We have an integrator who wants a robot cell that stacks cans on pallets. They would take about 30 a year and fit each one to a different cannery. The cell takes empty pallets, builds the load, stretch-wraps it and hands it over, with nobody inside the fence. The integrator supplies the fence and light curtains. The cans are steel and aluminium, 73 mm across and 110 mm high. They nest, so no sheets go between layers. A layer covers a Euro pallet (EN 13698-1, 800 x 1200) and weighs about 85 kg. Ten layers make a load, up to 900 kg with the pallet. We need two layers a minute, over two shifts.

The customer's layer table stands at the front and pushes each loose layer out lengthways, 1.7 m above the floor. Forklifts have one aisle, at the back, for bringing empties (at least eight in a stack) and for fetching full pallets. The robot must carry 470 kg, gripper included, and work all the way round, because some sites will add a second layer table. Its tool face should follow ISO 9409-1 so they can hang their own gripper on it. If power or air fails, the layer must stay where it is.

Keep the cell within 10 x 16 m, 4 m high and 9 t. Floors are out of level by up to 20 mm, and halls run from 5 to 35 °C. There is 400 V three-phase and 6 bar air. As for making it, we have cutting, bending, welding, machining and painting in house, and the usual foundries, forges, moulders, gear cutters, platers and drive suppliers outside.

## Design

**One aisle, one robot, one pallet lane**

The layers arrive at the front and all the forklift work is at the back, so the pallet lane wants to be a U. Empties come forward on the right, cross over, are loaded at the left corner and go back on the left through the wrapper. A straight lane would need forklifts at both ends.

The robot belongs in the middle of the cross leg. Standing on the floor inside the U, it would sit at least 1.16 m further back (half its 1020 foot plus 650 of conveyor). My pick-up point, 2.4 m in front of its axis, would then be 3.56 m away. So I stand it on a table that bridges the cross conveyor. Only empty pallets pass beneath. Their tops are at 800 and the table's beams start at 910, with 1450 between the legs for a 1200 pallet. A concrete bridge of the same outline would weigh about 2.7 t with the pallets' passage left open (1.4 x (1.85 x 1.14 - 1.45 x 0.91) m³ at 2.4 t/m³), twice the 1.3 t that I estimate for steel. The table is 200 x 200 x 8 hollow section with a 30 plate, welded, and its seat is milled afterwards. The stretched arm could nearly tip it, so each foot has five holes for M20 anchors.

**Holding loose cans**

A magnet can't lift aluminium, and a vacuum head drops its layer when the supply fails. I carry the layer on a floor of rollers that parts in the middle. Gravity then holds the cans, and the sides only have to keep them together.

Two air cylinders push squaring plates in by 46 each, up to collars that leave 1 mm beside the 800 layer. A gate closes each end, 2.3 mm from the cans, and rests 4 degrees past dead centre, so the layer's push shuts it harder. Check valves hold the plates without air. An incoming layer has 133 mm under the raised gate, enough for a 110 can.

Each floor half slides 600 on racks, which leaves a 1206 opening for the 1200 layer. A roller curtain climbing the ends would need less room, but also curved tracks and many links. The price of straight halves is a head 2.73 m long when open. A full pallet must therefore move on 2 m before the next layer is set down. One servo drives both halves through chains and a reversing gear pair, with 2.0 kN at the racks (3.2 N m x 30 x 0.72 / 0.034 m).

The head's side plates are 15 mm aluminium, laser-cut with milled bearing pilots. In steel the pair would weigh some 75 kg more. The layer leaves 385 kg of the payload for the head, which I estimate at 250.

**The arm**

From the swing axis the lengths are 500 to the shoulder, 1300 and 1000 for the two links, and 350 to the flange: 3.15 m in all. The middle of the loading corner lies at 2.73 m. A rod linkage could keep the flange level and save a motor, but it needs rods and pivots beside both links. I give levelling its own drive, which makes five axes.

Holding 470 kg at full stretch asks this of each joint. The arm's own share is an estimate until the castings are weighed.

- Shoulder: 470 x 9.81 x 2.65 = 12.2 kN m, about 20.6 with the arm's weight. The motor and reducer hold 48 x 260 x 0.85 = 10.6 for good and 27.6 at peak. A hydropneumatic cylinder pulls with 60 kN on a 0.206 m lever and takes 12.4, so 8.2 remains. Without it the motor would overheat over two shifts.
- Elbow: 6.2 from the payload, about 8.5 in all, against 10.2.
- Levelling: 1.6 from the payload, about 1.8 in all, against 2.2.
- Swing lifts no weight. It has 9.4 kN m rated and 24.4 peak for accelerating.
- Tool turn has 1.5 rated and 4.0 peak, of which the controller may allow 1.7.

The reducers are bought three-crank cycloidal units whose main bearings are the joints' only bearings. The supplier has to confirm their tilting load and their life over two shifts.

Base, column, link arm, forearm and wrist housing are sand-cast, the base in cast iron and the rest in ductile iron. At 30 a year a pattern is reasonable, and one casting combines reducer seats, oil rooms and cable ways that a weldment would need many oil-tight seams for. Casting asks for draft, core windows, and risers or chills at the heavy seats.

Working all the way round means ±185 degrees, more than a fixed stop allows. A dog on the column first tips a lever, which then meets a buffer at 187. Shoulder and elbow have buffered blocks on the reducer rims. The worst is the elbow: 26.6 kN m at 0.235 m gives 113 kN, or 280 MPa in two 16 mm dowels.

**Moving pallets**

Rollers carry the pallets at the corners and under the wrapper, and chains everywhere else. At each corner two chains rise between the rollers, pivoting on their drive shaft. Tilted down by 2.5 degrees, they drop from 16 above the rollers to about 10 below at the pallet's near edge, 580 from the pivot. One air cylinder does this, where a level lift would need guides at four points.

The lane for full pallets has three strands, one under each of the pallet's runners, and keyed shafts with a middle bearing. The empties' lane has two strands and pinned sprockets. A gearmotor pulls 2.6 kN (160 N m / 0.062 m). A tonne sliding on plastic at a friction of 0.2 needs 2.0.

Frames are sawn hollow section and laser-cut plate, welded and painted. The chains run on polyethylene bars. The longest, 2812, grows about 8 mm for 15 K, so each bar is fixed at one end and has slots of ±15 elsewhere.

The dispenser is open at the back. A forklift pushes ten pallets in against two guides, and four fingers lift the upper nine while the lowest leaves. Nine pallets weigh 1.9 kN and the forks about 0.6. The hoist pulls 3.4.

**Wrapping a stack that isn't glued**

A turntable at 12 rpm would put 0.12 g on the corner cans, plus every start and stop. I let the load stand still and turn the film round it, on an arm under a 3.1 m gantry. The film covers from 736 to 2236 above the floor. The pallet's deck is at 784 and the load's top at 1884. An arm on a stand clamps the film's tail and a hot wire cuts it.

**Cables, assembly and service**

The harness makes a free loop in the base, rises through the hollow swing reducer and runs inside the link arm. The tool's lines pass through the 56 mm flange bore and end in one keyed coupling.

The cross conveyor stands first and the table is lowered over it. Base and column are joined aside, set on two locating pins and bolted down. Link arm, forearm and wrist follow, then head, wrapper and dispenser. The screws that hold the base to the swing reducer can be reached through a hatch in the table.

**Check against the brief**

- 470 kg all the way round: met by calculation at 3.15 m, with the arm's weight and the reducer bearings to be confirmed.
- Two layers a minute: to be tested. The arm's moves and the floor's opening take about 9 s, loading perhaps 5, and a pallet change about 20 s once in ten layers.
- Ten layers, 900 kg: met. The conveyors for full pallets are sized for a tonne.
- Layer table at 1.7 m: met, with the flange at about 2.1 m.
- Eight empties: met, with ten. One aisle: met.
- Nobody inside the fence: met for pallets, layers and the film's tail, which all have drives. The 6 kg film reel is changed by hand inside it, with a load to wrap every five minutes. The loads per reel have to be worked out, and the integrator asked whether such stops will do.
- Layer held without power or air: met by gravity, gates, check valves and the brakes in the servos.
- ISO 9409-1: met, with the 160 circle and M12 threads.
- 10 x 16 m: met, 9.0 x 13.8 with the head at pick-up.
- 4 m high: met in work, with the wrapper's hood at 3.49. The arm could reach higher, so the controller's safe range has to keep arm and head below 4 m.
- 9 t: met, 7.4 by estimate.
- 20 mm of floor: met by jack feet with at least 25 each way under the conveyors and dispenser and jack bolts under the gantry. The table, the two lift cylinders, the film stand and the cabinet are levelled with steel packing plates, up to 20 thick, that must come with the cell but aren't in the model yet.
- 5 to 35 °C: met for the wear bars and the counterbalance, whose gas loses 0.6 kN m at 5 °C (12.4 x 15/293) and leaves 8.8 to a motor that holds 10.6. The suppliers have to confirm the drives and their oil.
- 400 V and 6 bar: met for conveyors, wrapper, dispenser and air drives, which are rated for them. The arm's controller and servo drives aren't in the model yet, so their current, mass and place have to be added.

Weak spots, which stay open until the remedies given are in place and tried:

- Cans fall by more than 28 mm, the diameter of a floor roller, so nesting has to be tried with real layers.
- The end stops take the drives' peak torque, but not the energy of a loaded arm at full speed, of which the payload alone has 5 kJ in the swing at full stretch (½ x 470 x 4.6²) and 3 kJ about the shoulder (½ x 470 x 3.6²). So the controller must have a safety-rated monitor of angle and speed on swing, shoulder and elbow that brakes the arm ahead of the stops, which may cost speed near the ends of the range.
- The wrist's twelve M12 screws slip at an estimated 6.15 kN m, barely over that drive's 5.98 peak. By the same estimate the elbow's twelve M16 slip at 20 and the tool flange's twelve M8 at 2.6, below their drives' peaks of 26.6 and 4.0, so the controller must limit all three drives to two thirds of their slip torque: 4.1 at the wrist, 13.3 at the elbow and 1.7 at the tool. That is still above the 2.2, 10.2 and 1.5 that they hold for good, but may lengthen the arm's moves.
- The large sheet covers have their edges brushed by hand before painting.

design.py (build123d, millimetres) builds the pieces and their assembly, and ends with product, the parts list, where each made piece names the folder of its shop programs. Its other words: bodies: what moves as one, the first standing still; joins: how the copies of a body hold; joints: a tree, each at 0 in the pose drawn; stops: copies that meet at the end of a range; loops: pins that close a linkage; couples: gears, screws, belts and cables; followers: pushed along until they touch; cables: drawn only; order: each copy with the way it comes from, and how far; show: about six seconds of the product at work; stands: false if it is held, hung or bolted down; mounted: what a wall, door or bench holds; yearly: how many are made in a year; spec: the ratings, loads, sizes and flows of such a product; drives: what moves each axis; tools: tool points with their payload. Part 1 of 7:

FILE: design.py
"""Can palletizing cell: five-axis arm with a roller-floor layer head, pallet conveyors, dispenser and stretch wrapper."""

import math
from bisect import bisect
from collections import namedtuple
from contextlib import contextmanager
from functools import cache
from itertools import accumulate

from build123d import *


def polar(r, angle):
    return r * math.cos(math.radians(angle)), r * math.sin(math.radians(angle))


def circle_of(d, count, start=None):
    return [polar(d / 2, (180 / count if start is None else start) + k * 360 / count) for k in range(count)]


def corners(w, h=None, x=0, y=0):
    return [(x + i * w / 2, y + j * (h or w) / 2) for i, j in ((-1, -1), (1, -1), (1, 1), (-1, 1))]


def oblong(w, h, r=0, x=0, y=0):
    return [(*p, r) for p in corners(w, h, x, y)]


def shifted(spots, *centres):
    return [(x + u, y + v) for u, v in centres for x, y in spots]


# ---------------------------------------------------------------- Sizes: table

TABLE_W, TABLE_L, TABLE_H, TABLE_TOP = 1400, 1850, 1140, 30
TABLE_TUBE = (200, 200, 8)
TABLE_FOOT, TABLE_FOOT_T, TABLE_FOOT_OUT = 380, 40, 50  # the foot plate's side, thickness and shift outward
TABLE_RIB, TABLE_GUSSET, TABLE_RIB_T = (130, 150), 150, 20
TABLE_SEAT, TABLE_SEAT_DEPTH = (830, 1030), 2  # a ring for the arm's foot, milled after welding
TABLE_HATCH, TABLE_DRAINS, TABLE_JOISTS_Y = 380, corners(560, 400), 440  # the J1 screws are reached through the hatch; joists lie under the foot
BASE_PIN, BASE_PIN_DEPTH, BASE_PIN_WAIST, BASE_PINS = (20, 50), 27, 14, circle_of(956, 2, 0)  # a round pin and a diamond pin locate the foot

# ---------------------------------------------------------------- Sizes: arm
# Column, link arm and forearm are drawn from the side: x forward or along the link, y up, z along the joint axes to the left.

SHOULDER_OUT, SHOULDER_UP, LINK, FOREARM, WRIST_OUT, WRIST_DOWN = 500, 1045, 1300, 1000, 350, 250
LINK_RISE, FOREARM_DROP = 15.5, 86
ELBOW_BEND = LINK_RISE + FOREARM_DROP
RANGES = {"J1": [-185, 185], "J2": [-20 - LINK_RISE, 130 - LINK_RISE], "J3": [ELBOW_BEND - 155, ELBOW_BEND], "J4": [-150, 40], "J5": [-350, 350]}
PAYLOAD, GEAR_EFFICIENCY = 470, 0.85

# Servo motors: flange at z = 0, shaft toward +z; the usual 180 and 130 frames (spigot 114.3 on a 200 circle, 110 on 145).
# rated: the torque that they hold for good at a standstill; kw: lasting power. A move of a second or two draws on the peak, up to top speed.
Motor = namedtuple("Motor", "name side length spigot circle screw flange shaft shaft_l rated peak kw kg")
BIG_SERVO = Motor("Main servo", 180, 298, 114.3, 200, 12, 16, 32, 58, 48, 125, 8.2, 39)
SMALL_SERVO = Motor("Wrist servo", 130, 200, 110, 145, 8, 12, 24, 30, 14, 38, 3.3, 14)
SEAM = 2  # the grooves at the joints of a motor's housing
END_SCREW, END_THREAD, END_WEB = 8, 22, 6  # a screw in a shaft's tapped end holds its gear on

# Three-crank cycloidal reducers: output face at z = 0, motor toward -z; seat: the case flange's far face.
Gear = namedtuple("Gear", "name flange flange_t seat spigot length case carrier out pilot hollow offset ratio kg")
J1_GEAR = Gear("J1", 550, 40, 90, 460, 140, (505, 16, 16), 380, (300, 12, 20), 140, 100, 150, 230, 165)
J2_GEAR = Gear("J2", 550, 40, 90, 460, 160, (505, 20, 16), 380, (300, 12, 20), 140, 0, 0, 260, 180)
J3_GEAR = Gear("J3", 420, 30, 74, 350, 140, (385, 18, 12), 280, (215, 12, 16), 100, 0, 0, 250, 92)
J4_GEAR = Gear("J4", 250, 20, 37, 205, 85, (228, 12, 10), 160, (124, 12, 12), 60, 0, 0, 185, 21)
J5_GEAR = Gear("J5", 232, 30, 34, 186, 88, (210, 12, 8), 144, (122, 12, 8), 70, 56, 120, 125, 17)
SPIGOT_L, PILOT_L, FIT, LEAD_IN, SPOT_FACE = 14, 8, 0.04, 1, 2  # spigots are h6 in H7 bores, FIT under size
TUBE_WALL, TUBE_SEAL = 3, (15, 9)  # the hollow reducers' cable tubes; their lip seals: diameter over the tube's, and width
BIG_FIT = 0.12  # spigots over 300 are f7
J2_CLOCK, J3_CLOCK = 90, 140  # degrees by which these cases are turned, so that their stop blocks lie on top
DOWEL_D, DOWEL_L, PLUG = 10, 24, 8  # clocking dowels; oil and drain holes
DOWEL_PLAY, DOWEL_LAND, DOWEL_WAIST = 0.06, 1.5, 7  # their diamond heads: play across the two lands, a land's width, across the relief
# Mastering: a gauge pin passes through a reamed hole in one link into a hole on the other side of the joint. J2 to J5 line up as drawn, J1 at -82 degrees
ZERO_PIN, ZERO_DEPTH, J1_ZERO = 7, 14, {"column": polar(325, 90), "base": polar(325, 8)}
ZERO_HOLES = {"J2": (213, -90, LINK_RISE - 90 - J2_CLOCK), "J3": (156, 0, ELBOW_BEND - J3_CLOCK),
              "J4": (91, 180, 180 - FOREARM_DROP), "J5": (82, 195, -195)}  # radius; degrees on the link, and on the reducer's case
# End stops: on J2 and J3 a lug of the link arm runs between two buffered blocks on the reducer's rim, and meets them OVERRUN degrees beyond the range.
STOP_H, STOP_T, STOP_ARC, STOP_SCREW, BUFFER_D, BUFFER_L, OVERRUN, LUG_TIP = 50, 40, 32, 12, 40, 40, 2, 142
STOP_DOWEL, STOP_PAIR = (16, 70), 0.18  # two dowels a block take the drive's peak in shear, 112 kN at 280 MPa; each has a screw beside it, so many pitches either way
SECOND_STOP = {"J2": 252, "J3": 260}  # degrees from the block on top
ELBOW_STOP_TAILS = (66, 9)  # the elbow's upper block runs on down the front; the lower one is short
# J1 turns more than once round, so a dog under the skirt first tips a lever, which meets its buffer at 187 degrees either way
# The stop bears the drive's peak torque; from full speed the controller's safe range monitor brakes the axis before it.
SWING_PAD, SWING_PAD_Z, SWING_ROOF, SWING_PIVOT, SWING_TILT = (232, 335, 340), 495, 75, 262, 48  # the pad's face: from, to, width
SWING_LEVER, SWING_SCREW = (125, 44, 29.4), (25, 20, 27)  # the pivot: shoulder, thread, its length
SWING_NECK, SWING_BUFFER_L = 30.2, 30  # under the heads of the pivot and the buffers' pins; the lever is ground on both faces, and has 0.8 of end play
SWING_DOG, SWING_DOG_R = (40, 160, 60), 355  # width at the nose and at the skirt, thickness
SWING_BUFFER, SWING_PIN, SWING_PIN_SEAT, SWING_PIN_HEAD = (70, 106), 40, 60, (48, 6)  # buffer: diameter, and its place along the lever, opposite the dog

BASE_D, BASE_FOOT, BASE_DECK, BASE_TOP, BASE_WALL = 1020, 35, 145, 515, 28
BASE_BOLTS = [polar(478, a + b) for a in range(0, 360, 90) for b in (-12, 12)]  # M24
BASE_DRAINS, BASE_SPOT = circle_of(600, 4), 48
HUB_FLOOR = {"J1": 42, "J2": 42, "J3": 38, "J4": 32}  # thickness of the wall that each carrier is screwed to
SEAT_WASHER, DRILL_POINT = (35, 21, 2.3), 0.3  # no mill reaches the J1 screws' seats, so they are drilled cones with washers to match
DRUM_D, DRUM_T, DRUM_H, DRUM_SPIGOT = 860, 2, 436, 30
DRUM_SCREWS = (-65, 0, 65)  # degrees, on each half
SKIRT_D, SKIRT_T, SKIRT_HOLE = 890, 20, 8.5
SKIRT_SCREWS = [polar(325, a) for a in (80, 100, 120, 145, 168, 192, 215, 240, 260, 280)]  # from straight ahead
DOG_SCREWS = [polar(325, a) for a in (156, 174, 186, 204)]  # M12, round the J1 stop's dog

COLUMN_SOLE = BASE_TOP + J1_GEAR.seat  # above the table
COLUMN_DECK, J1_PAD = 105, 112  # above the sole
COLUMN_FOOT = Plane((-SHOULDER_OUT, COLUMN_SOLE - SHOULDER_UP, 0), (1, 0, 0), (0, 1, 0)).location
COLUMN_UPRIGHT = Plane((0, 0, 0), (0, 1, 0), (0, 0, 1))
COLUMN_WALL, SHOULDER_R, J2_MOTOR_Z = 24, 290, 28
# Rows up the column: height, from front to back, from right to left, fullness, parting.
COLUMN_ROWS = [(-422, 165, 446, -275, 200, 2.6, 0), (-370, 30, 444, -296, 165, 2.8, 0), (-290, -112, 428, -305, 130, 3.2, 0),
               (-160, -238, 375, -295, 108, 4, 0), (0, -SHOULDER_R, SHOULDER_R + 8, -285, 104, 5, 0), (SHOULDER_R + 5, -SHOULDER_R, SHOULDER_R, -285, 104, 5, 0)]
COLUMN_RIM = (-218, 15)  # the slanted rim round the J2 motor: z on the axis, degrees
COLUMN_PLUGS, J1_FILLERS, J1_DRAIN_Z = circle_of(370, 8), [(-10, 190), (-60, 185)], -20  # J1 is filled and vented in the deck, and drains from its case

LINK_FACE, LINK_MID = 220, 350
LINK_ROWS = [(-305, -305, 305, 244, 490, (3, 4), LINK_MID), (40, -302, 302, 244, 495, (3, 4), LINK_MID), (280, -255, 255, 256, 505, (3.2, 4), LINK_MID),
             (540, -200, 200, 286, 505, 4, LINK_MID), (820, -174, 174, 294, 495, 4, LINK_MID), (1080, -180, 180, 274, 480, 4.5, LINK_MID),
             (1270, -193, 193, 256, 470, (5, 3.5), LINK_MID), (LINK + 194, -194, 194, 256, 470, (5, 3.5), LINK_MID)]
LINK_RIMS = ((0, 432, 12, 190), (LINK, 402, 19, 30))  # the slanted rims: x, z on the axis, slant, and the side to which they fall
LINK_HUBS = ((0, J2_GEAR, 284, 262), (LINK, J3_GEAR, 184, 164))  # x, reducer, hub radius, opening radius
LINK_DRAINS = circle_of(456, 4) + shifted(circle_of(304, 4), (LINK, 0))
LINK_RECESS, LINK_RECESS_AT = (60, 130), (950, 0, 482)  # a sunk panel in the outer face
LINK_SCOOP, LINK_SCOOP_AT = (145, 32), (520, 0, 495)  # a shallow oval beside it: the half axes of its floor

FOREARM_MID, FOREARM_WALL, J3_MOTOR_Z, J4_FACE = 20, 15, -112, -8
FOREARM_ROWS = [(-228, -228, 228, -102, 86, (5, 2.8), FOREARM_MID), (30, -225, 225, -102, 86, (5, 2.8), FOREARM_MID), (260, -158, 178, -98, 88, 3.6, FOREARM_MID),
                (480, -128, 142, -76, 108, 3.4, FOREARM_MID), (680, -126, 120, -42, 136, 3.4, FOREARM_MID), (860, -130, 118, -9, 155, 3.4, FOREARM_MID),
                (985, -128, 126, -3, 146, 3.6, FOREARM_MID), (FOREARM + 127, -127, 127, -3, 140, 3.6, FOREARM_MID)]
FOREARM_BOSSES = ((-45, 250, 80), (320, 200, 35))  # pads for a user's equipment: x, height, and how far the foot blends out toward the wrist
FOREARM_BULKHEAD, FOREARM_WINDOW = 205, (330, 64)  # x of the wall that shuts the J3 oil room; x and diameter of the core window
FOREARM_PLUGS, FOREARM_DRAINS = circle_of(260, 4, 0), [(850, -50), (850, 50)]

# The wrist housing is drawn upright: origin on J4, x forward, y to the right.
WRIST_TOP, WRIST_SOLE, J5_PAD, WRIST_BARREL, J4_MOTOR_Y = -87, -194, -52, 132, 128
J4_SEAT = J4_GEAR.seat - J4_FACE
WRIST_PLUGS, WRIST_DRAINS = corners(164, 40) + corners(40, 164), [(185, -55), (215, -65), (185, 85), (215, 95)]
WRIST_FILLERS = shifted([polar(66, a) for a in (10, -45, -100)], (WRIST_OUT, 0))
FLANGE_D, FLANGE_T, FLANGE_CIRCLE, FLANGE_PILOT, FLANGE_RECESS, FLANGE_PIN = 200, 22, 160, 100, 8, 12  # ISO 9409-1-160-11-M12

BALANCER_Z, BALANCER_ANCHOR, BALANCER_CRANK = 320, (-830, -140), polar(212, 100)
BALANCER_PIN, BALANCER_SEAT, BALANCER_EYE = 48, 60, (104, 32)  # the pin's seat and the length pressed in; the eyes' diameter and width
BALANCER_JOURNAL, BALANCER_RACE, BALANCER_RINGS = 50, 75, (35, 28)  # spherical plain bearing GE 50 of ISO 12240-1: bore, outside, ring widths
BALANCER_BARREL, BALANCER_ROD, BALANCER_BORE = 510, 530, 80
PIN_BOSS, PIN_LAND, PIN_FACE = (108, 298), 68, BALANCER_Z - BALANCER_RINGS[0] / 2 - 0.1  # the bosses on column and link arm: diameter and top; their machined land
CRANK_BOSS = polar(225, 100)  # clear of the J2 screws, and grown into the hub's wall

PLUG_BOX, PLUG_BOX_Y, PLUG_SHELF_Z = (300, 150, 170), 605, 4  # connector box on a shelf behind the base
PLUG_BOX_SCREWS, PLUG_LID_SCREWS = corners(240, 100), corners(284, 134)
BOARD, BOARD_HOLES, BOARD_Z = (140, 90, 1.6), corners(128, 78), 14
RESOLVER_SOCKETS, DATA_SOCKET = [(x, -28) for x in (-48, -24, 0, 24, 48)], (-48, 30)

# ---------------------------------------------------------------- Sizes: drive parts that head, conveyors, dispenser and wrapper share

SHAFT, SHAFT_PLAY, HUB_D, HUB_L, CROSS_PIN, PIN_Z = 30, 0.04, 46, 31, 8, 21  # bright bar h9; a lightly loaded hub is pinned PIN_Z from its teeth
KEY, KEY_SUNK, KEY_OVER, SHORT_KEY, LONG_KEY, KEYED_HUB = (8, 7), 4, 3.3, 36, 70, 56  # DIN 6885 A, with its depths in shaft and hub
Chain = namedtuple("Chain", "name pitch roller inner outer height teeth")
CARRY_CHAIN = Chain("double-pitch conveyor chain C2060", 38.1, 12, 13, 23, 18, 10)
LIGHT_CHAIN = Chain("roller chain 08B-1", 12.7, 8.5, 7.8, 17, 11.8, 15)  # ISO 606
ROUND_BEARING_SCREWS, SQUARE_BEARING_SCREWS, BEARING_FLANGE = circle_of(100, 4, 0), corners(83), 14
ROUND_BEARING_PILOT = (80, 8)  # the spigot of a UCFC206
WORM_DEPTH, WORM_CENTRES, WORM_FLANGE, WORM_SCREWS, WORM_RATIO, WORM_EFFICIENCY = 104, 63, 110, circle_of(95, 4), 30, 0.72
WORM_BORE, WORM_END, WORM_END_SCREW, END_WASHER = 28, WORM_DEPTH - 1, 10, (40, 5)  # the keyed hollow shaft of a stock size 63 box is clamped between a shoulder and an end washer
MUFF_L, MUFF_SCREWS, MUFF_SEAT = 76, [(21, -20), (21, 20)], 8  # the lathe takes 300, so a split coupling joins each long shaft to a turned stub
Cylinder_ = namedtuple("Cylinder_", "bore side length rod out screws screw")
AIR_CYLINDER, AIR_STROKE, AIR_BOSS, AIR_BOSS_HOLE = Cylinder_(40, 54, 185, 16, 90, corners(38), 6), 80, (35, 20), 35.5  # ISO 15552
Vane = namedtuple("Vane", "name size body length bore ears screw torque")  # double-vane air actuators; N m at 6 bar
GATE_VANE, FILM_VANE, VANE_GRIP = Vane("Gate actuator", 63, 63, 80, 18, 40, 6, 4.3), Vane("Film clamp actuator", 100, 126, 130, 22, 74, 8, 70), 25

# ---------------------------------------------------------------- Sizes: layer head; x along the side plates, z from their lower edge

PALLET = (800, 1200, 144)
HEAD_H, HEAD_HALF, HEAD_INNER, SIDE_T = 462, 775, 528, 15
SIDE_HALF = [(HEAD_HALF, 0, 20), (HEAD_HALF, 100, 60), (700, 378, 60), (650, 378), (650, 400), (430, 400), (430, 378), (222, 378, 12), (222, 440, 10), (138, 440, 10), (138, 378, 12)]
SIDE_WINDOWS, SIDE_SIGHT_HOLES = [oblong(470, 96, 12, -255, 198), oblong(345, 96, 12, 192, 198)], [(-700, 100), (700, 100)]
BRIDGE, BRIDGE_X, BRIDGE_PORTS, ADAPTER = 80, 180, corners(54), (440, 500, 20)
BRIDGE_Z = HEAD_H - ADAPTER[2] - BRIDGE / 2
ADAPTER_SCREWS, ADAPTER_BORE = (-220, -75, 75, 220), 70
COUPLING, COUPLING_Y, COUPLING_SCREWS = (90, 70, 60), -205, [(-25, 0), (25, 0)]  # the dress pack plugs in under the adapter plate
TIE_RODS, LIFTING_EYES = [(-500, 368), (500, 368)], (-610, -480, 480, 610)
TIE_ROD_D, FLOOR_TIE_D, CHAIN_BRACKETS = 30, 25, [(x, 385) for x in (-620, -460, 460, 620)]
REVERSING_MODULE, REVERSING_TEETH, REVERSING_W, REVERSING_SLOPE, BACKLASH = 4, 46, 20, 22, 0.3
# The two floor halves run out straight on racks, where a curtain would climb the ends
FLOOR_BAR, FLOOR_BAR_Z, FLOOR_BAR_Y, FLOOR_GAP, FLOOR_STROKE = (760, 50, 30), 16, 469.5, 3, 600
RACK, RACK_MODULE, PINION_TEETH, RACK_PLAY, SIDE_CHAIN_PITCHES = 20, 1.5, 45, 0.15, 46
RACK_LINE, PINION_D = RACK - RACK_MODULE, RACK_MODULE * PINION_TEETH
PINION_Z = FLOOR_BAR_Z + FLOOR_BAR[2] + RACK_LINE + RACK_PLAY + PINION_D / 2
SHAFTS_Z = round(PINION_Z + (SIDE_CHAIN_PITCHES - LIGHT_CHAIN.teeth) / 2 * LIGHT_CHAIN.pitch - 0.15, 1)
HEAD_SHAFTS = {"drive": (-630, SHAFTS_Z), "right": (630, SHAFTS_Z)}
HEAD_SHAFTS["middle"] = tuple(a - b for a, b in zip(HEAD_SHAFTS["right"], polar(REVERSING_MODULE * REVERSING_TEETH, REVERSING_SLOPE)))
SIDE_CHAIN_Y, TOP_CHAIN_Y, REVERSING_Y = 512, 472, 470
FLOOR_ROLLER, FLOOR_ROLLERS, FLOOR_PITCH, FLOOR_AXLE, AXLE_DEPTH, FLOOR_TIE_SUNK = 28, 20, 35, 8, 15, (15, 20)
FLOOR_TIES, RACK_SCREWS, TRACK_SCREWS = (-367, 367), (-300, 0, 300), (-720, -360, 0, 360, 720)
TRACK, TRACK_Z = (18, 56, 8), FLOOR_BAR_Z + FLOOR_BAR[2] / 2  # depth, height, web
TRACK_ROLLER = (16, 24)  # at each corner one below and one above the bar carry the open floor (880 and 560 N) in place of the track's lips
TRACK_ROLLERS = [(way * x, side * ((FLOOR_BAR[2] + TRACK_ROLLER[0]) / 2 + 0.05)) for way in (-1, 1) for x, side in ((745, -1), (612, 1))]
FLOOR_STOPS, STOP_SLOT = [(way * (FLOOR_GAP + (FLOOR_BAR[0] + FLOOR_STROKE) / 2), 0) for way in (-1, 1)], (FLOOR_STROKE + 8, 9, 8)  # M8 screws run in slots of the floor bars
CLAMP_Z, CLAMP_GUIDES, CLAMP_PLATE, GUIDE_ROD = 100, (-265, 265), (750, 110, 6), (20, 290)
CLAMP_WINGS = (1180, 68)  # the squaring plate's lower part, as long as the layer
GUIDE_BUSH_L, LAYER_PLAY = 60, 1
CLAMP_SHUT = HEAD_INNER + SIDE_T - AIR_CYLINDER.out - CLAMP_PLATE[2] - PALLET[0] / 2 - LAYER_PLAY  # collars on the guide rods end both strokes here, which centres the layer
# A gate at each end swings up to let the layer in, and falls past dead centre to hold it on the rollers
GATE_AT, GATE_ARM, GATE_DIP, GATE_SWING, GATE_BAR, GATE_HALF, GATE_ARM_T = (741, 80), 119, 4, 100, (40, 2), 457, 10
GATE_JOURNAL, GATE_BUSH = GATE_VANE.bore, 20
GATE_REST, GATE_REST_D = 63, 10  # each arm lies on a fully threaded bolt in the side plate, so far from its pivot
GATE_RESTS = [(way * (GATE_AT[0] - x), GATE_AT[1] - y) for way in (-1, 1) for x, y in [polar(GATE_REST, GATE_DIP)]]
BUSH_SCREWS, HEAD_BOX, HEAD_BOX_AT = [(-22, 0), (22, 0)], (190, 135, 85), (185, 300)
VALVE_AT, MANIFOLD_AT, FLOOR_SWITCH_AT, SWITCH_PITCH = (-545, 85), (-180, 72), (520, 66), 1
# A jack screw draws a jockey sprocket up between two guides, and takes up two whole pitches of the top chain.
CHAIN_GUIDES, CHAIN_GUIDE_D, TOP_CHAIN_PITCHES = [(-160, SHAFTS_Z + 24), (28, SHAFTS_Z + 12)], 30, 188
JOCKEY_X, JOCKEY_SLOT, JOCKEY_SCREWS, JOCKEY_SLIDE = -65, (285, 324), [(-27, 0), (27, 0)], (80, 60, 40)
JACK_ANGLE, JACK_ROD, JACK_IN, JACK_SCREWS_DOWN = (50, 6), (8, 90, 16), 16, 22  # the rod: thread, length, depth in the slide
# Each side chain has a roller in a slot, which takes up 2 % of its length
TENSION_ROLLER, TENSION_Z, TENSION_TRAVEL, STUD_SLOT = (30, 26), 185, 34, 12.6
GATE_VALVES = [VALVE_AT, (-VALVE_AT[0], VALVE_AT[1])]  # on the back plate, one for each gate

# ---------------------------------------------------------------- Sizes: conveyors
# A chain section has its origin on the drive shaft, x toward the idlers, y across.

LEFT_X, RIGHT_X, LEG_AXIS, CROSS_AXIS, ROLLER_AXIS = -2725, 2535, 570, 585, 602
BEAM, LEG, TIE, WEAR_BAR = (50, 100, 3), (80, 50, 3), (60, 60, 3), (12, 5.5)
WEAR_HOLE, WEAR_SLIDE, WEAR_SINK = 5.2, 15, 1.12 * 4  # for M4: one hole fixes a bar, and countersunk slots let it grow or shrink so far
Run = namedtuple("Run", "name length gauge strands")
RIGHT_RUN, LEFT_RUN = Run("Right", 49 * CARRY_CHAIN.pitch, 740, 2), Run("Left", 46 * CARRY_CHAIN.pitch, 740, 3)
CROSS_RUN, TRANSFER_RUN = Run("Cross", 78 * CARRY_CHAIN.pitch, 1140, 2), Run("Transfer", 34 * CARRY_CHAIN.pitch, 1140, 2)
RUN_START, RUN_GAP, CROSS_START, TRANSFER_OUT = 910, 160, -1581, 980  # the gap keeps a chain clear of the next section when it is fully taken up
BEAM_BACK, FRAME_IN, END_PLATE_T, LEG_FOOT, LEG_TOP, SHORT_LEG = 80, 256, 10, -480, 40, 410
LOW_TIE_Z, STRINGER_Z, GUIDE, GUIDE_Z, GUIDE_OUT, GUIDE_FLARE = -320, -430, (28, 2), 125, 65, (130, 8, 120)  # flare: straight, degrees, radius
GEARMOTOR_H, GEARMOTOR_SCREWS, GEARMOTOR_IN, GEARMOTOR_BODY = 125, corners(140, 130), 75, 150  # axis height; sprocket in from a strand; sprocket to the feet's middle
MOTOR_SHIFT = 10  # the gearmotor slides so far each way in its plate, which takes up a whole link
TRANSFER_DIP, TRANSFER_LIFT_X, TRANSFER_LIFT_Z, STAND_OUT, LIFT_TIE, LIFT_PAD = 2.5, 720, -165, 125, (60, 80, 5), (60, 120, 10)
TRANSFER_LEG_Y, TRANSFER_STRINGER_Z = (TRANSFER_RUN.gauge - LEG[1]) / 2 + STAND_OUT, -125  # a stringer ties each of a transfer's legs to the corner bed
TRANSFER_BOLT, TRANSFER_BOLTS = (16, 25), [(side * TRANSFER_LEG_Y, CROSS_AXIS + TRANSFER_STRINGER_Z - ROLLER_AXIS) for side in (-1, 1)]  # from within the bed's far rail
ROLLER_D, ROLLER_PITCH, RAIL_T, RAIL_END, SPINDLE, SPINDLE_THREAD, SPINDLE_END = 76, 133, 8, 40, 12, 8, 18
ROLLER_PLAY = 2  # at each end, for the coat and for what the welded frame shrinks and bows
Bed = namedtuple("Bed", "name width rollers legs guide")
CORNER_BED = Bed("Corner", 930, [-790, -667, *[(k - 3.5) * ROLLER_PITCH for k in range(8)], 667, 790], (-740, 740), 50)
WRAP_BED = Bed("Wrap", 1180, [(k - 7) * ROLLER_PITCH for k in range(15)], (-900, 900), 70)
WRAP_BEDS_Y = (5670, 7670)
SNUB_X, SNUB_Z, SNUB_SLOT = 80, -150, (-170, -115)  # two idlers wrap each bed's chain 160 degrees round its driver, and rise in slots to tension it
OUTFEED_Y = WRAP_BEDS_Y[1] + WRAP_BED.rollers[-1] + RUN_GAP + LEFT_RUN.length  # a chain section takes the wrapped pallet out of the arm's sweep
OUTFEED_BAR, OUTFEED_BUFFER, BUFFER_POST = (-110, 35), (350, 100), (70, 15)  # its end stop: the bar's x and z, each buffer's y and z
PALLETS_Y, PALLET_BOARD = (4030, 8200), 22
EYE_H, BED_EYE_IN, BED_EYE_UP = 40, 3, 6
CORNER_EYE_X, WRAP_EYES_X = 540, ((320,), (-480, 880))  # a corner block in place; both ends of a centred load, and the way out of the sweep
STATION, STATION_SCREWS, STATION_Z, STATION_PLATE_T = (68, 54), [(-27, -24), (27, 24)], 1000, 8  # emergency stops behind table, gantry and dispenser

# ---------------------------------------------------------------- Sizes: stretch wrapper and pallet dispenser

GANTRY_AT, GANTRY_W, GANTRY_L, GANTRY_H, GANTRY_TUBE = (LEFT_X, 6590), 3560, 1920, 3100, (150, 150, 5)  # leg centres
GANTRY_FOOT, HUB_BEAMS_X, HUB_PLATE_T = (330, 20), 270, 20
SLEW_INNER, SLEW_OUTER, SLEW_D, SLEW_PINION_D, SLEW_H = circle_of(230, 6), circle_of(360, 6), 400, 80, 60
HOOD, HOOD_L = [(-320, 0), (-320, 300), (-235, 385), (235, 385), (320, 300), (320, 0)], 700
HOOD_VENT, HOOD_VENTS = (12, 220), [(y, z) for y in range(110, 260, 28) for z in (200, 500)]  # slots in its right side cool the motor
MAST, COVER_LUG, COVER_HOLE, HOOD_SCREWS = (160, 120, 8), (40, 8), 7, (100, 600)  # the mast's wall is as thick as its screws; covers come off their lugs
BOOM, BOOM_TAIL, MAST_R, MAST_FOOT, MAST_TURN = (160, 120, 5), 1150, 1280, 760, 211
LIFT_RAIL, LIFT_RAIL_PITCH, LIFT_BLOCK_SCREWS, LIFT_BLOCK_L, LIFT_BLOCK_H = 1200, 80, corners(82, 62), 138, 48  # size 35 profile rail
LIFT_RAIL_SCREWS = range(LIFT_RAIL_PITCH // 2, LIFT_RAIL, LIFT_RAIL_PITCH)
CARRIAGE, CARRIAGE_DROP, CARRIAGE_STROKE, DRUM = (200, 650), 220, 1000, (90, 60)  # at its lowest the film takes in the pallet's deck
FILM_REEL, REEL_POST, REEL_AT, STRETCH_AT = (150, 76, 500), (25, 420), (270, -170), (170, 50)
MANDREL_FLANGE, RAIL_STOP, RAIL_BUFFER_Z, RUBBER_BUFFER = (96, 6), (60, 44, 15), 26, (30, 25)  # the flange carries the reel by its core
STAND, STAND_TUBE, STAND_AT = (300, 360, 590), (40, 40, 2), (-3720, 6130)
# The film clamp lies on the stand, below the film's lower edge
STAND_T, FILM_CLAMP_AT, FILM_BUSH, FILM_ARM_OUT, CUTTER_SCREWS = 8, (105, -115), 25, 32, [(90, 0), (580, 0)]
FILM_ARM, FILM_HOOK = (630, 40, 10), (25, 35)  # length, depth, thickness; the hook at its tip: width, reach
FILM_JAW, FILM_JAW_SCREWS = (70, 600, 40, 45), (100, 230, 400, 570)  # from and to along the arm, width, height
CABINET, CABINET_AT = (350, 520, 1660), (-5070, 6170)

DISPENSER_AT, DISPENSER_W, DISPENSER_L, DISPENSER_TUBE = (RIGHT_X, 7380), 1840, 1600, (80, 80, 3)  # the middle of the front posts; post centres
DISPENSER_FOOT, DISPENSER_LOW, DISPENSER_BOX_Z, DISPENSER_BELT, DISPENSER_TOP = 90, 240, 410, 1090, 1990
TOWER_X, TOWER_Y, TOWER_TUBE, LIFT_SHAFT_Z = 820, 160, (120, 80, 8), 1885
FORK_Z, FORK_STROKE, FORK_L, FORK_T, FINGERS_Y = 858, 200, 1240, 15, (700, 1280)  # forks
FORK_BLOCKS = (0, 320)  # two blocks take each fork's 0.9 kN m as 2.8 kN apiece
FORK_DROP = 120  # from the second pallet's opening: the stack lands on the chains after 110, and the fingers come free
# The rear is open above the chains: a forklift pushes the stack in against two guides, which stand behind the shaft cover and let the lowest pallet out under them.
STACK_GUIDE, STACK_GUIDES_X, STACK_GUIDE_Z, STACK_BEAM, SHEET = (200, 50, 3), (-260, 260), (835, 2435), (300, 1250), 2  # the beam's y and z
STACK_TIP = [(0, 0), (0, 30), (-45, 150)]  # the guides' tops lean forward, and lead the stack in

# ---------------------------------------------------------------- Materials, finishes and the parts list

STEEL, STRONG_STEEL, SHAFT_STEEL, ALUMINIUM, STAINLESS = "mild steel S235", "structural steel S355", "steel C45", "aluminium 6061-T6", "stainless steel 304"
ORANGE, BLACK, YELLOW, PALE, WHITE = "#f4661f paint", "#1b1b1e paint", "#e9ac16 paint", "#cdd3da paint", "#d6d6d3 paint"
LEMON, MOTOR_BLACK, GREY, GREEN = "#e3bd1c paint", "#25262b paint", "#b0b1b0 paint", "#23402f paint"
PIECES = {}


def piece_name(maker):
    return maker.__name__.removeprefix("make_").replace("_", " ").capitalize()


def made(material, finish, **more):
    """Lists the piece that a make_ function builds as one that the shop makes."""
    def listed(maker):
        PIECES[piece_name(maker)] = {"folder": maker.__name__.removeprefix("make_"), "material": material, "finish": finish, **more}
        return maker
    return listed


def buy(name, what, material, finish, grams=None, **more):
    PIECES[name] = {"bought": what, "material": material, "finish": finish, **({"grams": round(grams)} if grams else {}), **more}


def bought(*data, **more):
    """Lists the piece that a make_ function builds as a bought one."""
    def listed(maker):
        buy(piece_name(maker), *data, **more)
        return maker
    return listed


# ---------------------------------------------------------------- Features

CUT = Mode.SUBTRACT
PITCH = {3: 0.5, 4: 0.7, 5: 0.8, 6: 1, 8: 1.25, 10: 1.5, 12: 1.75, 16: 2, 20: 2.5, 24: 3}  # ISO 261 coarse
CLEAR = {3: 3.4, 4: 4.5, 5: 5.5, 6: 6.6, 8: 9, 10: 11, 12: 13.5, 16: 17.5, 20: 22, 24: 26}  # ISO 273 medium
HEAD_D = {3: 5.5, 4: 7, 5: 8.5, 6: 10, 8: 13, 10: 16, 12: 18, 16: 24, 20: 30, 24: 36}  # ISO 4762 heads, ISO 4017 flats
TO_X, TO_Y, OVER = Plane.YZ.location, Plane.ZX.location, Rot(180, 0, 0)  # z along x (y, z across); z along y (z, x across); upside down
FRONT, ABOUT = Plane.XZ.location, Rot(0, 180, 0)  # z along -y (x, z across); turned about y


def outline(points):
    """A face through corners (x, y) or (x, y, radius)."""
    with BuildSketch(mode=Mode.PRIVATE) as shape:
        Polygon(*[p[:2] for p in points], align=None)
        for p in points:
            if len(p) > 2 and p[2]:
                fillet(shape.vertices().sort_by_distance((p[0], p[1], 0))[0], p[2])
    return shape.sketch.face()


def prism(points, z0, z1, at=Location(), mode=Mode.ADD):
    return extrude(at * Pos(0, 0, z0) * outline(points), z1 - z0, dir=Plane(at).z_dir, mode=mode)


def tapered(lower, z0, upper, z1, at=Location(), mode=Mode.ADD):
    return loft([at * Pos(0, 0, z0) * outline(lower), at * Pos(0, 0, z1) * outline(upper)], ruled=True, mode=mode)


def turned(profile, at=Location(), mode=Mode.ADD):
    """Revolves corners (r, z) or (r, z, radius) about the z axis of at."""
    return revolve(at * FRONT * outline(profile), Axis(at.position, Plane(at).z_dir), mode=mode)


def cone(r0, z0, r1, z1, at=Location(), mode=Mode.ADD, edge=0):
    turned([(0, z0), (r0, z0), (r1, z1, edge), (0, z1)], at, mode)


def block(x0, x1, y0, y1, z0, z1, at=Location(), mode=Mode.ADD):
    with Locations(at * Pos((x0 + x1) / 2, (y0 + y1) / 2, (z0 + z1) / 2)):
        Box(abs(x1 - x0), abs(y1 - y0), abs(z1 - z0), mode=mode)


def rounds(d, z0, z1, spots=((0, 0),), at=Location(), mode=Mode.ADD):
    with Locations(*[at * Pos(x, y, (z0 + z1) / 2) for x, y in spots]):
        Cylinder(d / 2, abs(z1 - z0), mode=mode)


def holes(d, z0, z1, spots=((0, 0),), at=Location()):
    rounds(d, z0, z1, spots, at, CUT)


def threads(d, z0, z1, spots=((0, 0),), at=Location(), male=False, pitch=None):
    ends = [[[round(v, 3) for v in (at * Pos(x, y, z)).position] for z in (z0, z1)] for x, y in spots]
    return [{"male": male, "d": d, "pitch": pitch or PITCH[d], "from": a, "to": b} for a, b in ends]


def ring(bore, d, z0, z1):
    with BuildPart() as part:
        rounds(d, z0, z1)
        if bore:
            holes(bore, z0, z1)
    return part.part


def plate(points, thick, *drilled):
    """A flat plate on z = 0; drilled: (diameter, spots)."""
    with BuildPart() as part:
        prism(points, 0, thick)
        for d, spots in drilled:
            holes(d, 0, thick, spots)
    return part.part


def gusset(w, h, thick, land=25):
    return plate([(0, 0), (w, 0), (w, land), (land, h), (0, h)], thick)


def box_tube(section, length):
    """Hollow section of EN 10219 (w along x, h along y, wall), along z from 0."""
    w, h, wall = section
    with BuildPart() as part:
        with BuildSketch():
            RectangleRounded(w, h, 2 * wall)
            RectangleRounded(w - 2 * wall, h - 2 * wall, wall, mode=CUT)
        extrude(amount=length)
    return part.part


def folded(line, thick, length):
    """Folded sheet, inside radius one thickness; line: the corners of its middle line. Along z from 0."""
    points = [Vector(p) for p in line]
    sides = [(b - a).normalized().rotate(Axis.Z, 90) * (thick / 2) for a, b in zip(points, points[1:])]
    faces = []
    for way in (1, -1):
        bends = [(*tuple(p + (a + b) * way / (1 + a.dot(b) / a.dot(a)))[:2], thick if a.cross(b).Z * way > 0 else 2 * thick) for p, a, b in zip(points[1:], sides, sides[1:])]
        faces += [tuple(points[0] + sides[0] * way)[:2], *bends, tuple(points[-1] + sides[-1] * way)[:2]][::way]
    with BuildPart(mode=Mode.PRIVATE) as part:
        prism(faces, 0, length)
    return part.part


# ---------------------------------------------------------------- Sculpted bodies


def section(x, y0, y1, z0, z1, n, mid, slope, side):
    """The outline across X at x: y0 to y1 wide at height mid, z0 to z1 high. n: 2 an ellipse, 3 full, 6 nearly square; (above, below) if they differ. Both halves lean in from mid by slope, the draft."""
    y, half, edges = (y0 + y1) / 2, (y1 - y0) / 2, []
    for high, power in zip((z1 - mid, z0 - mid), n if isinstance(n, tuple) else (n, n)):
        if abs(high) < 1e-6:
            edges.append(Edge.make_line((x, y1, mid), (x, y0, mid)))
            continue
        lean = min(slope * abs(high), 0.6 * half)
        turns = [k * math.pi / 400 for k in range(401)]
        rise = [abs(math.sin(t)) ** (2 / power) if 0 < k < 400 else 0 for k, t in enumerate(turns)]
        fine = [Vector(x, y + (half - lean * r) * math.copysign(abs(math.cos(t)) ** (2 / power), math.cos(t)), mid + high * r) for t, r in zip(turns, rise)]
        run = [0, *accumulate((b - a).length for a, b in zip(fine, fine[1:]))]
        spots = [(bisect(run, s := run[-1] * k / 12) - 1, s) for k in range(1, 12)]
        points = [fine[0], *(fine[i] + (fine[i + 1] - fine[i]) * ((s - run[i]) / (run[i + 1] - run[i])) for i, s in spots), fine[-1]]
        ways = [Vector(0, -lean, way * high).normalized() * (run[-1] / 12) for way in (1, -1)]
        edges.append(Edge.make_spline(points, ways, parameters=list(range(13)), scale=False))
    return Wire([edges[side < 0], Edge.make_line((x, y0, mid), (x, y1, mid))] if side else edges)


def rounded(s, depth, how):
    """Rows that close the end s over depth: a "dome", a barrel about "y" or "z" (which narrows at its tip, for draft), or "flat" with an edge of that radius."""
    x, y0, y1, z0, z1, n, mid = s
    y, out = (y0 + y1) / 2, []
    for f in (0.12, 0.2, 0.3, 0.4, 0.5, 0.6, 0.7, 0.8, 0.87, 0.93, 0.97, 0.99, 1):
        fy, fz = {"dome": (f, f), "y": (1, f), "z": (f, 1 - (1 - f) ** 4 * 1.3), "flat": (1, 1)}[how]
        edge = abs(depth) * (1 - f) * (how == "flat")
        out.append((x + depth * (1 - math.sqrt(1 - f * f)), y + (y0 - y) * fy + edge, y + (y1 - y) * fy - edge, mid + (z0 - mid) * fz + edge, mid + (z1 - mid) * fz - edge, n, mid))
    return out


def even(rows):
    """Rows at even steps, on curves that pass through the given ones and never overshoot them: a loft through uneven sections bulges."""
    flat = [(*r[:5], *(r[5] if isinstance(r[5], tuple) else (r[5], r[5])), r[6]) for r in rows]
    steps = [math.hypot(b[0] - a[0], max(abs(v - u) for u, v in zip(a[1:5], b[1:5]))) for a, b in zip(flat, flat[1:])]
    rates = [[(v - u) / h for u, v in zip(a, b)] for a, b, h in zip(flat, flat[1:], steps)]
    slopes = [rates[0], *([2 * p * q / (p + q) if p * q > 0 else 0 for p, q in zip(a, b)] for a, b in zip(rates, rates[1:])), rates[-1]]
    out, count = [], min(max(round(sum(steps) / 15), 20), 40)
    for i in range(count):
        s, k = i * sum(steps) / (count - 1), 0
        while k < len(steps) - 1 and s > steps[k]:
            s, k = s - steps[k], k + 1
        t, h = s / steps[k], steps[k]
        r = [(1 + 2 * t) * (1 - t) ** 2 * a + t * (1 - t) ** 2 * h * p + t * t * (3 - 2 * t) * b + t * t * (t - 1) * h * q for a, b, p, q in zip(flat[k], flat[k + 1], slopes[k], slopes[k + 1])]
        out.append((*r[:5], (r[5], r[6]), r[7]))
    return out


def laid(rows, wall, start, end, past):
    rows = [(*r[:5], r[5] if len(r) > 5 else 2.5, r[6] if len(r) > 6 else (r[3] + r[4]) / 2) for r in rows]
    if wall:
        slope = lambda k, i: (rows[min(k + 1, len(rows) - 1)][i] - rows[max(k - 1, 0)][i]) / (rows[min(k + 1, len(rows) - 1)][0] - rows[max(k - 1, 0)][0])
        rows = [(r[0], *(r[i] + wall * math.hypot(1, slope(k, i)) * (1 if i % 2 else -1) for i in range(1, 5)), *r[5:]) for k, r in enumerate(rows)]
    for way, how in ((1, start), (-1, end)):
        first, rest = (rows[0], rows[1:]) if way > 0 else (rows[-1], rows[-2::-1])
        first = (first[0] + way * (wall if how else -past * bool(wall)), *first[1:])
        rows = ((rounded(first, way * max(how[0] - wall, 1), how[1]) if how else [first]) + rest)[::way]
    return even(rows)


def body(rows, wall=0.0, start=None, end=None, side=0, past=1.0, draft=1.5, at=Plane.XY):
    """A smooth solid along X through rows (x, y0, y1, z0, z1, n, mid); n and mid may be left off; mid = z0 (a flat bottom) is for solid bodies with square or dome ends only.
    start, end: (depth, "dome", "y", "z" or "flat") closes that end inside the first or last x, round or with an edge radius, and the next row lies further in than depth; None cuts it square and leaves it open.
    With wall: the room inside, which runs past an open end. side: 1 or -1 gives only what lies above or below mid; a room then reaches 1 past it, so that a half shell is the one less the other. at: where X, Y and Z lie."""
    rows = [(*r[:6], r[6] - side * bool(wall)) for r in laid(rows, wall, start, end, past)]
    near = [(rows[max(k - 1, 0)], rows[min(k + 1, len(rows) - 1)]) for k in range(len(rows))]
    steep = [min(math.hypot(1, max(abs(b[1] - a[1]), abs(b[2] - a[2])) / (b[0] - a[0])), 4) for a, b in near]
    return Solid.make_loft([at * section(*r, math.tan(math.radians(draft)) * s, side) for r, s in zip(rows, steep)])


# ---------------------------------------------------------------- Standard parts


def make_cap_screw(d, length):
    with BuildPart() as part:
        turned([(0, -length), (d / 2, -length), (d / 2, 0), (HEAD_D[d] / 2, 0), (HEAD_D[d] / 2, d), (0, d)])
        prism(circle_of(0.92 * d, 6), d / 2, d, mode=CUT)
    return part.part


def make_hex_bolt(d, length):
    with BuildPart() as part:
        rounds(d, -length, 0)
        prism(circle_of(HEAD_D[d] / math.cos(math.pi / 6), 6, 0), 0, 0.625 * d)
    return part.part


def make_sunk_screw(d, length):
    with BuildPart() as part:
        turned([(0, -length), (d / 2, -length), (d / 2, -0.62 * d), (1.12 * d, 0), (0, 0)])
        prism(circle_of(0.72 * d, 6), -0.4 * d, 0, mode=CUT)
    return part.part


def make_set_screw(d, length):
    with BuildPart() as part:
        turned([(0, -length), (d / 3, -length), (d / 2, d / 6 - length), (d / 2, 0), (0, 0)])
        prism(circle_of(0.58 * d, 6), -d / 3, 0, mode=CUT)
    return part.part


def make_lock_nut(d):
    with BuildPart() as part:
        prism(circle_of(HEAD_D[d] / math.cos(math.pi / 6), 6, 0), 0, 0.9 * d)
        holes(d, 0, d)
    return part.part


def countersinks(m, z, spots, at=Location()):
    """Seats for ISO 10642 heads in the face at z, which looks along +z."""
    for x, y in spots:
        turned([(0, z), (1.12 * m, z), (0, z - 1.12 * m)], at * Pos(x, y), CUT)


# ---------------------------------------------------------------- Table

TABLE_LEG = TABLE_H - TABLE_TOP - TABLE_FOOT_T
TABLE_ANCHORS = [(140, 140), (140, 30), (30, 140), (140, -140), (-140, 140)]


@made(STEEL, BLACK)
def make_table_top():
    (inner, outer), floor = TABLE_SEAT, TABLE_TOP - TABLE_SEAT_DEPTH
    with BuildPart() as part:
        prism(oblong(TABLE_W, TABLE_L, 6), 0, TABLE_TOP)
        turned([(inner / 2, floor), (outer / 2, floor), (outer / 2, TABLE_TOP), (inner / 2, TABLE_TOP)], mode=CUT)
        for d, spots in ((TABLE_HATCH, [(0, 0)]), (24, BASE_BOLTS), (BASE_PIN[0], BASE_PINS), (PLUG, TABLE_DRAINS)):
            holes(d, 0, TABLE_TOP, spots)
    return part.part


@made(STEEL, BLACK)
def make_table_leg():
    return box_tube(TABLE_TUBE, TABLE_LEG)


@made(STEEL, BLACK)
def make_table_long_beam():
    return box_tube(TABLE_TUBE, TABLE_L - 2 * TABLE_TUBE[0])


@made(STEEL, BLACK)
def make_table_short_beam():
    return box_tube(TABLE_TUBE, TABLE_W - 2 * TABLE_TUBE[0])


@made(STEEL, BLACK)
def make_table_foot():
    return plate(oblong(TABLE_FOOT, TABLE_FOOT, 30), TABLE_FOOT_T, (CLEAR[20], TABLE_ANCHORS))


@made(STEEL, BLACK)
def make_table_rib():
    return gusset(*TABLE_RIB, TABLE_RIB_T)


@made(STEEL, BLACK)
def make_table_gusset():
    return gusset(TABLE_GUSSET, TABLE_GUSSET, TABLE_RIB_T, 20)


# ---------------------------------------------------------------- Servo motors


def motor_screws(m):
    return circle_of(m.circle, 4)


def motor_plugs(m):
    """The mouths of the power and the resolver plug, which look toward the flange."""
    return (0.16 * m.side, -0.64 * m.side, -0.28 * m.length), (-0.16 * m.side, -0.6 * m.side, -0.66 * m.length)


def make_servo_housing(m):
    half, notch, end = m.side / 2, m.circle / math.sqrt(8) - HEAD_D[m.screw] * 0.8, -m.length
    quarter = [(half, notch - 8), (half - 6, notch), (notch, notch, 5), (notch, half - 6), (notch - 8, half)]
    section_ = [(*tuple(Vector(p[:2]).rotate(Axis.Z, a))[:2], *p[2:]) for a in range(0, 360, 90) for p in quarter]
    with BuildPart() as part:
        prism(oblong(m.side, m.side, 8), -m.flange, 0)
        prism([(0.98 * x, 0.98 * y, *r) for x, y, *r in section_], end, -m.flange)
        for z0, z1 in ((end, 0.84 * end - SEAM), (0.84 * end, 0.66 * end - SEAM), (0.66 * end, 0.12 * end - SEAM), (0.12 * end, -m.flange)):  # cover, brake, stator and end shield
            prism(section_, z0, z1)
        turned([(0, end), (0.44 * m.side, end), (0.4 * m.side, end - 0.08 * m.side, 4), (0.09 * m.side, end - 0.08 * m.side), (0.09 * m.side, end - 0.18 * m.side, 3), (0, end - 0.18 * m.side)])
        rounds(m.spigot - FIT, 0, 4)
        for (x, y, z), d in zip(motor_plugs(m), (0.17 * m.side, 0.13 * m.side)):
            block(x - d / 2 - 2, x + d / 2 + 2, y - d / 2 - 2, 1 - half, z - 0.2 * m.length, z - 0.3 * m.length)
            rounds(d, z, z - 0.2 * m.length, [(x, y)])
        holes(CLEAR[m.screw], -m.flange, 0, motor_screws(m))
        holes(0.8 * m.side, end + 24, -28)
        holes(2 * m.shaft + 8, end + 4, -8)
        holes(m.shaft + 4, -8, 4)
    return part.part

def make_servo_rotor(m):
    with BuildPart() as part:
        rounds(m.shaft, 6 - m.length, m.shaft_l)
        rounds(m.shaft + 8, 22.2 - m.length, -26.2)
        rounds(0.45 * m.side, -0.6 * m.length, -40)
        block(0, m.shaft / 2 + 3, -4, 4, 10, m.shaft_l - 4)  # key
        holes(END_SCREW, m.shaft_l - END_THREAD, m.shaft_l)
    return part.part


def make_servo_stator(m):
    return ring(0.45 * m.side + 2, 0.8 * m.side, -0.6 * m.length, -40)


def make_servo_brake(m):
    return ring(m.shaft + 10, 0.8 * m.side, -0.78 * m.length, -0.64 * m.length)


def make_servo_resolver(m):
    return ring(m.shaft + 10, 0.55 * m.side, 24 - m.length, 40 - m.length)


def make_servo_bearing(m):
    return ring(m.shaft + FIT, 2 * m.shaft + 8, 0, 18)


for m_ in (BIG_SERVO, SMALL_SERVO):
    for part_, material_, finish_, share_ in (("housing", "aluminium", MOTOR_BLACK, 0.32), ("rotor", "steel", "bright steel", 0.24), ("stator", "steel", "copper", 0),
                                              ("brake", "steel", "blackened steel", 0.1), ("resolver", "steel", "zinc steel", 0.02), ("bearing", "bearing steel", "bright steel", 0.01)):
        buy(f"{m_.name} {part_}", f"AC servo motor {m_.side} square, 400 V {m_.kw} kW, {m_.rated} N m at stall, {m_.peak} N m peak, 4000 rpm at most, 24 V brake, resolver 4 V at 0.286", material_, finish_, 1000 * m_.kg * share_)
    PIECES[f"{m_.name} rotor"]["threads"] = threads(END_SCREW, m_.shaft_l, m_.shaft_l - END_THREAD)


# ---------------------------------------------------------------- Cycloidal reducers; lobes and teeth are drawn clear of their mates

RING_PINS = 40


def case_screws(g):
    return circle_of(*g.case[:2])


def out_screws(g):
    return circle_of(*g.out[:2])


def dowel_spot(g):
    return [(g.out[0] / 2, 0)]


def cavity_d(g):
    return g.spigot - 6


def gear_levels(g):
    """z of the output plate's back, the end plate's front and back, and the spur gears' back."""
    return [-round(g.length * f) for f in (0.34, 0.66, 0.84, 0.98)]


def crank_circle(g):
    return round(0.62 * g.carrier if g.hollow else 0.52 * g.carrier)


def sun_d(g):
    return g.hollow + 10 if g.hollow else round(0.14 * g.carrier)


def wheel_d(g):
    """Pitch diameter of a hollow reducer's centre gear."""
    return round(1.45 * g.offset)


def on_rim(g, turn, pitches):
    """Frames whose z points out of the case flange's rim, between its screws."""
    return [Rot(0, 0, turn + k * 360 / g.case[1]) * Pos(0, 0, g.flange_t / 2 - g.seat) * TO_X for k in pitches]


def stop_screws(g, turn=0, way=1, short=False):
    return on_rim(g, turn, [way * k for k in (-1 - STOP_PAIR, STOP_PAIR, 1)[:3 - short]])


def stop_dowels(g, turn=0, way=1):
    return on_rim(g, turn, [way * k for k in (STOP_PAIR - 1, -STOP_PAIR)])


def stop_places(g):
    """The two stop blocks: degrees round the case, the way in which the lug pushes, and whether it is the short one."""
    return [(0, -1, False), (SECOND_STOP[g.name], 1, g is J3_GEAR)] if g.name in SECOND_STOP else []


def rim_threads(g):
    """The case's radial tapped holes, for stop blocks or a drain plug: thread, mouth, end, frame."""
    if g is J1_GEAR:
        return [(PLUG, g.spigot / 2 - 5, 0.52 * g.carrier, Rot(0, 0, 90) * Pos(0, 0, J1_DRAIN_Z) * TO_X)]
    return [(STOP_SCREW, g.flange / 2, g.flange / 2 - 24, at) for place in stop_places(g) for at in stop_screws(g, *place)]


def zero_spot(g, x=0):
    """The mastering hole in the link on that reducer's carrier, whose axis lies at x."""
    return shifted([polar(*ZERO_HOLES[g.name][:2])], (x, 0))


def make_reducer_case(g):
    front, back, _, _ = gear_levels(g)
    r, body_r, spigot_r, face = 0.53 * g.carrier, g.spigot / 2 - 5, (g.spigot - (FIT if g.spigot < 300 else BIG_FIT)) / 2, g.flange_t - g.seat
    with BuildPart() as part:
        turned([(r, -2), (body_r, -2), (body_r, face), (g.flange / 2 - 1, face), (g.flange / 2, face - 1), (g.flange / 2, -g.seat), (spigot_r, -g.seat), (spigot_r, 3 - g.seat - SPIGOT_L),
                (body_r, 1 - g.seat - SPIGOT_L), (body_r, -g.length), (r, -g.length), (r, back), (g.carrier / 2, back), (g.carrier / 2, front), (r, front)])
        rounds(round(0.03 * g.carrier), back, front, circle_of(g.carrier, RING_PINS))
        holes(CLEAR[g.case[2]], -g.seat, face, case_screws(g))
        for *thread, at in rim_threads(g):
            holes(*thread, at=at)
        for turn, way, _ in stop_places(g):
            for at in stop_dowels(g, turn, way):
                holes(STOP_DOWEL[0], g.flange / 2 + STOP_H - STOP_DOWEL[1] - 2, g.flange / 2, at=at)
        if g.name in ZERO_HOLES:
            holes(ZERO_PIN, -ZERO_DEPTH, 0, [polar(*ZERO_HOLES[g.name][::2])])
    return part.part


def make_reducer_carrier(g):
    front, back, end, _ = gear_levels(g)
    r, race, width, pilot = g.carrier / 2, 0.45 * g.carrier, round(0.13 * g.length), (g.pilot - FIT) / 2
    with BuildPart() as part:
        turned([(0, PILOT_L), (pilot - LEAD_IN, PILOT_L), (pilot, PILOT_L - LEAD_IN), (pilot, 0), (r, 0), (r, front + width + 0.1), (race, front + width + 0.1), (race, front), (0, front)])
        rounds(0.14 * g.carrier, back, front, circle_of(crank_circle(g), 3, 60))
        turned([(0, back), (race, back), (race, back - width - 0.1), (r, back - width - 0.1), (r, end), (0, end)])
        holes(g.hollow or sun_d(g) + 6, end, PILOT_L if g.hollow else back)
        holes(0.08 * g.carrier, end, front + 3, circle_of(crank_circle(g), 3, 0))
        holes(g.out[2], -2 * g.out[2], 0, out_screws(g))
        holes(DOWEL_D, -DOWEL_L / 2, 0, dowel_spot(g))
    return part.part


def make_reducer_bearing(g):
    return ring(0.9 * g.carrier + 0.06, 1.06 * g.carrier, 0, round(0.13 * g.length))


def make_reducer_seal(g):
    """Its lip is drawn into the carrier that it presses on."""
    r, seat, lip = g.carrier / 2, 0.53 * g.carrier, round(0.004 * g.carrier, 1)
    with BuildPart() as part:
        turned([(seat, -12), (seat, -3), (r + 1, -3), (r + 2, -6), (r - lip, -9), (r + 2, -12)])
    return part.part


def make_reducer_disc(g):
    front, back, _, _ = gear_levels(g)
    thick = (front - back) / 2 - 1.5
    with BuildPart() as part:
        rounds(0.96 * g.carrier, 0, thick)
        holes(0.05 * g.carrier, 0, thick, circle_of(0.985 * g.carrier, RING_PINS - 1))
        holes(0.16 * g.carrier, 0, thick, circle_of(crank_circle(g), 3, 60))
        holes(0.13 * g.carrier, 0, thick, circle_of(crank_circle(g), 3, 0))
        holes(g.hollow + 4 if g.hollow else sun_d(g) + 6, 0, thick)
    return part.part


def make_reducer_crank(g):
    front, back, end, gears = gear_levels(g)
    with BuildPart() as part:
        rounds(0.08 * g.carrier, gears, front + 3)
        rounds(0.13 * g.carrier, back, front)
        rounds(crank_circle(g) - sun_d(g) - 1, gears, end - 1)
    return part.part


def make_reducer_centre_gear(g):
    with BuildPart() as part:
        rounds(sun_d(g), -g.length - 2, gear_levels(g)[2])
        rounds(wheel_d(g), -g.length - 18, -g.length - 2)
        holes(g.hollow + 0.2, -g.length - 18, 0)
    return part.part


ROOFS = {"J1": COLUMN_DECK - 30, "J5": WRIST_TOP - 16 - WRIST_SOLE}  # of the oil rooms, from the reducer's seat


def make_reducer_tube(g):
    """Keeps the cables off the centre gear, and the oil out of the cable way."""
    return ring(g.hollow - 2 * TUBE_WALL, g.hollow, -g.seat - ROOFS[g.name] - TUBE_SEAL[1] - 6, PILOT_L)


def make_tube_seal(g):
    r, (over, width) = g.hollow / 2, TUBE_SEAL
    seat = r + over / 2 + 0.1
    with BuildPart() as part:
        turned([(seat, 0), (seat, -width), (r + 1, -width), (r + 1.5, -6), (r - 0.8, -3), (r + 1.5, 0)])
    return part.part


# Each axis: reducer, motor, distance from the output face to the motor's flange, degrees a second.
AXES = {"J1": (J1_GEAR, BIG_SERVO, J1_GEAR.seat + J1_PAD, 84), "J2": (J2_GEAR, BIG_SERVO, LINK_FACE - J2_MOTOR_Z, 78), "J3": (J3_GEAR, BIG_SERVO, LINK_FACE - J3_MOTOR_Z, 73),
        "J4": (J4_GEAR, SMALL_SERVO, J4_MOTOR_Y + J4_FACE, 110), "J5": (J5_GEAR, SMALL_SERVO, J5_GEAR.seat + J5_PAD - WRIST_SOLE, 177)}


def input_teeth(g):
    """From where to where the input gear's teeth lie, from the motor's flange."""
    _, m, reach, _ = AXES[g.name]
    tip, root = (reach - g.length - 2, reach - g.length - 18) if g.hollow else (reach + gear_levels(g)[2] - 1, reach - g.length - 2)
    return root, max(tip, root + 16, m.shaft_l + END_WEB)


def make_reducer_input_gear(g):
    """Keyed on the motor's shaft, and drawn onto its end by a screw, which lies flush where the cranks pass over it; z = 0 is the motor's flange."""
    m, (root, end) = AXES[g.name][1], input_teeth(g)
    with BuildPart() as part:
        rounds(m.shaft + 16, 6, root)
        rounds(2 * g.offset - wheel_d(g) - 1 if g.hollow else sun_d(g), root, end)
        holes(m.shaft + FIT, 6, m.shaft_l)
        block(0, m.shaft / 2 + 3.2, -4, 4, 6, m.shaft_l, mode=CUT)
        holes(CLEAR[END_SCREW], m.shaft_l, end)
        if g.hollow:
            countersinks(END_SCREW, end, [(0, 0)])
    return part.part


for g_, *_ in AXES.values():
    what_ = f"{'hollow ' * bool(g_.hollow)}three-crank cycloidal reducer {g_.flange}, {g_.ratio}:1, with main bearings{', centre sleeve' * bool(g_.hollow)} and keyed input gear{', rim tapped and reamed for stops' * bool(stop_places(g_))}"
    rim_ = [t for *thread, at in rim_threads(g_) for t in threads(*thread, at=at)]
    buy(f"{g_.name} reducer case", what_, "steel", ORANGE, 360 * g_.kg, threads=rim_)
    buy(f"{g_.name} reducer carrier", what_, "steel", "blackened steel", 330 * g_.kg, threads=threads(g_.out[2], 0, -2 * g_.out[2], out_screws(g_)))
    buy(f"{g_.name} reducer seal", what_, "rubber FKM", "black rubber", 2 * g_.kg)
    for part_, share_ in (("bearing", 30), ("disc", 75), ("crank", 0), ("input gear", 0), *[("centre gear", 0), ("tube", 0)] * bool(g_.hollow)):
        buy(f"{g_.name} reducer {part_}", what_, "bearing steel", "bright steel", share_ * g_.kg)
    if g_.hollow:
        buy(f"{g_.name} tube seal", f"radial lip seal {g_.hollow} x {g_.hollow + TUBE_SEAL[0]} x {TUBE_SEAL[1]}", "rubber FKM", "black rubber")

PIECES["Tool dowel"] = {"bought": f"ISO2338 {FLANGE_PIN}x{DOWEL_L}"}
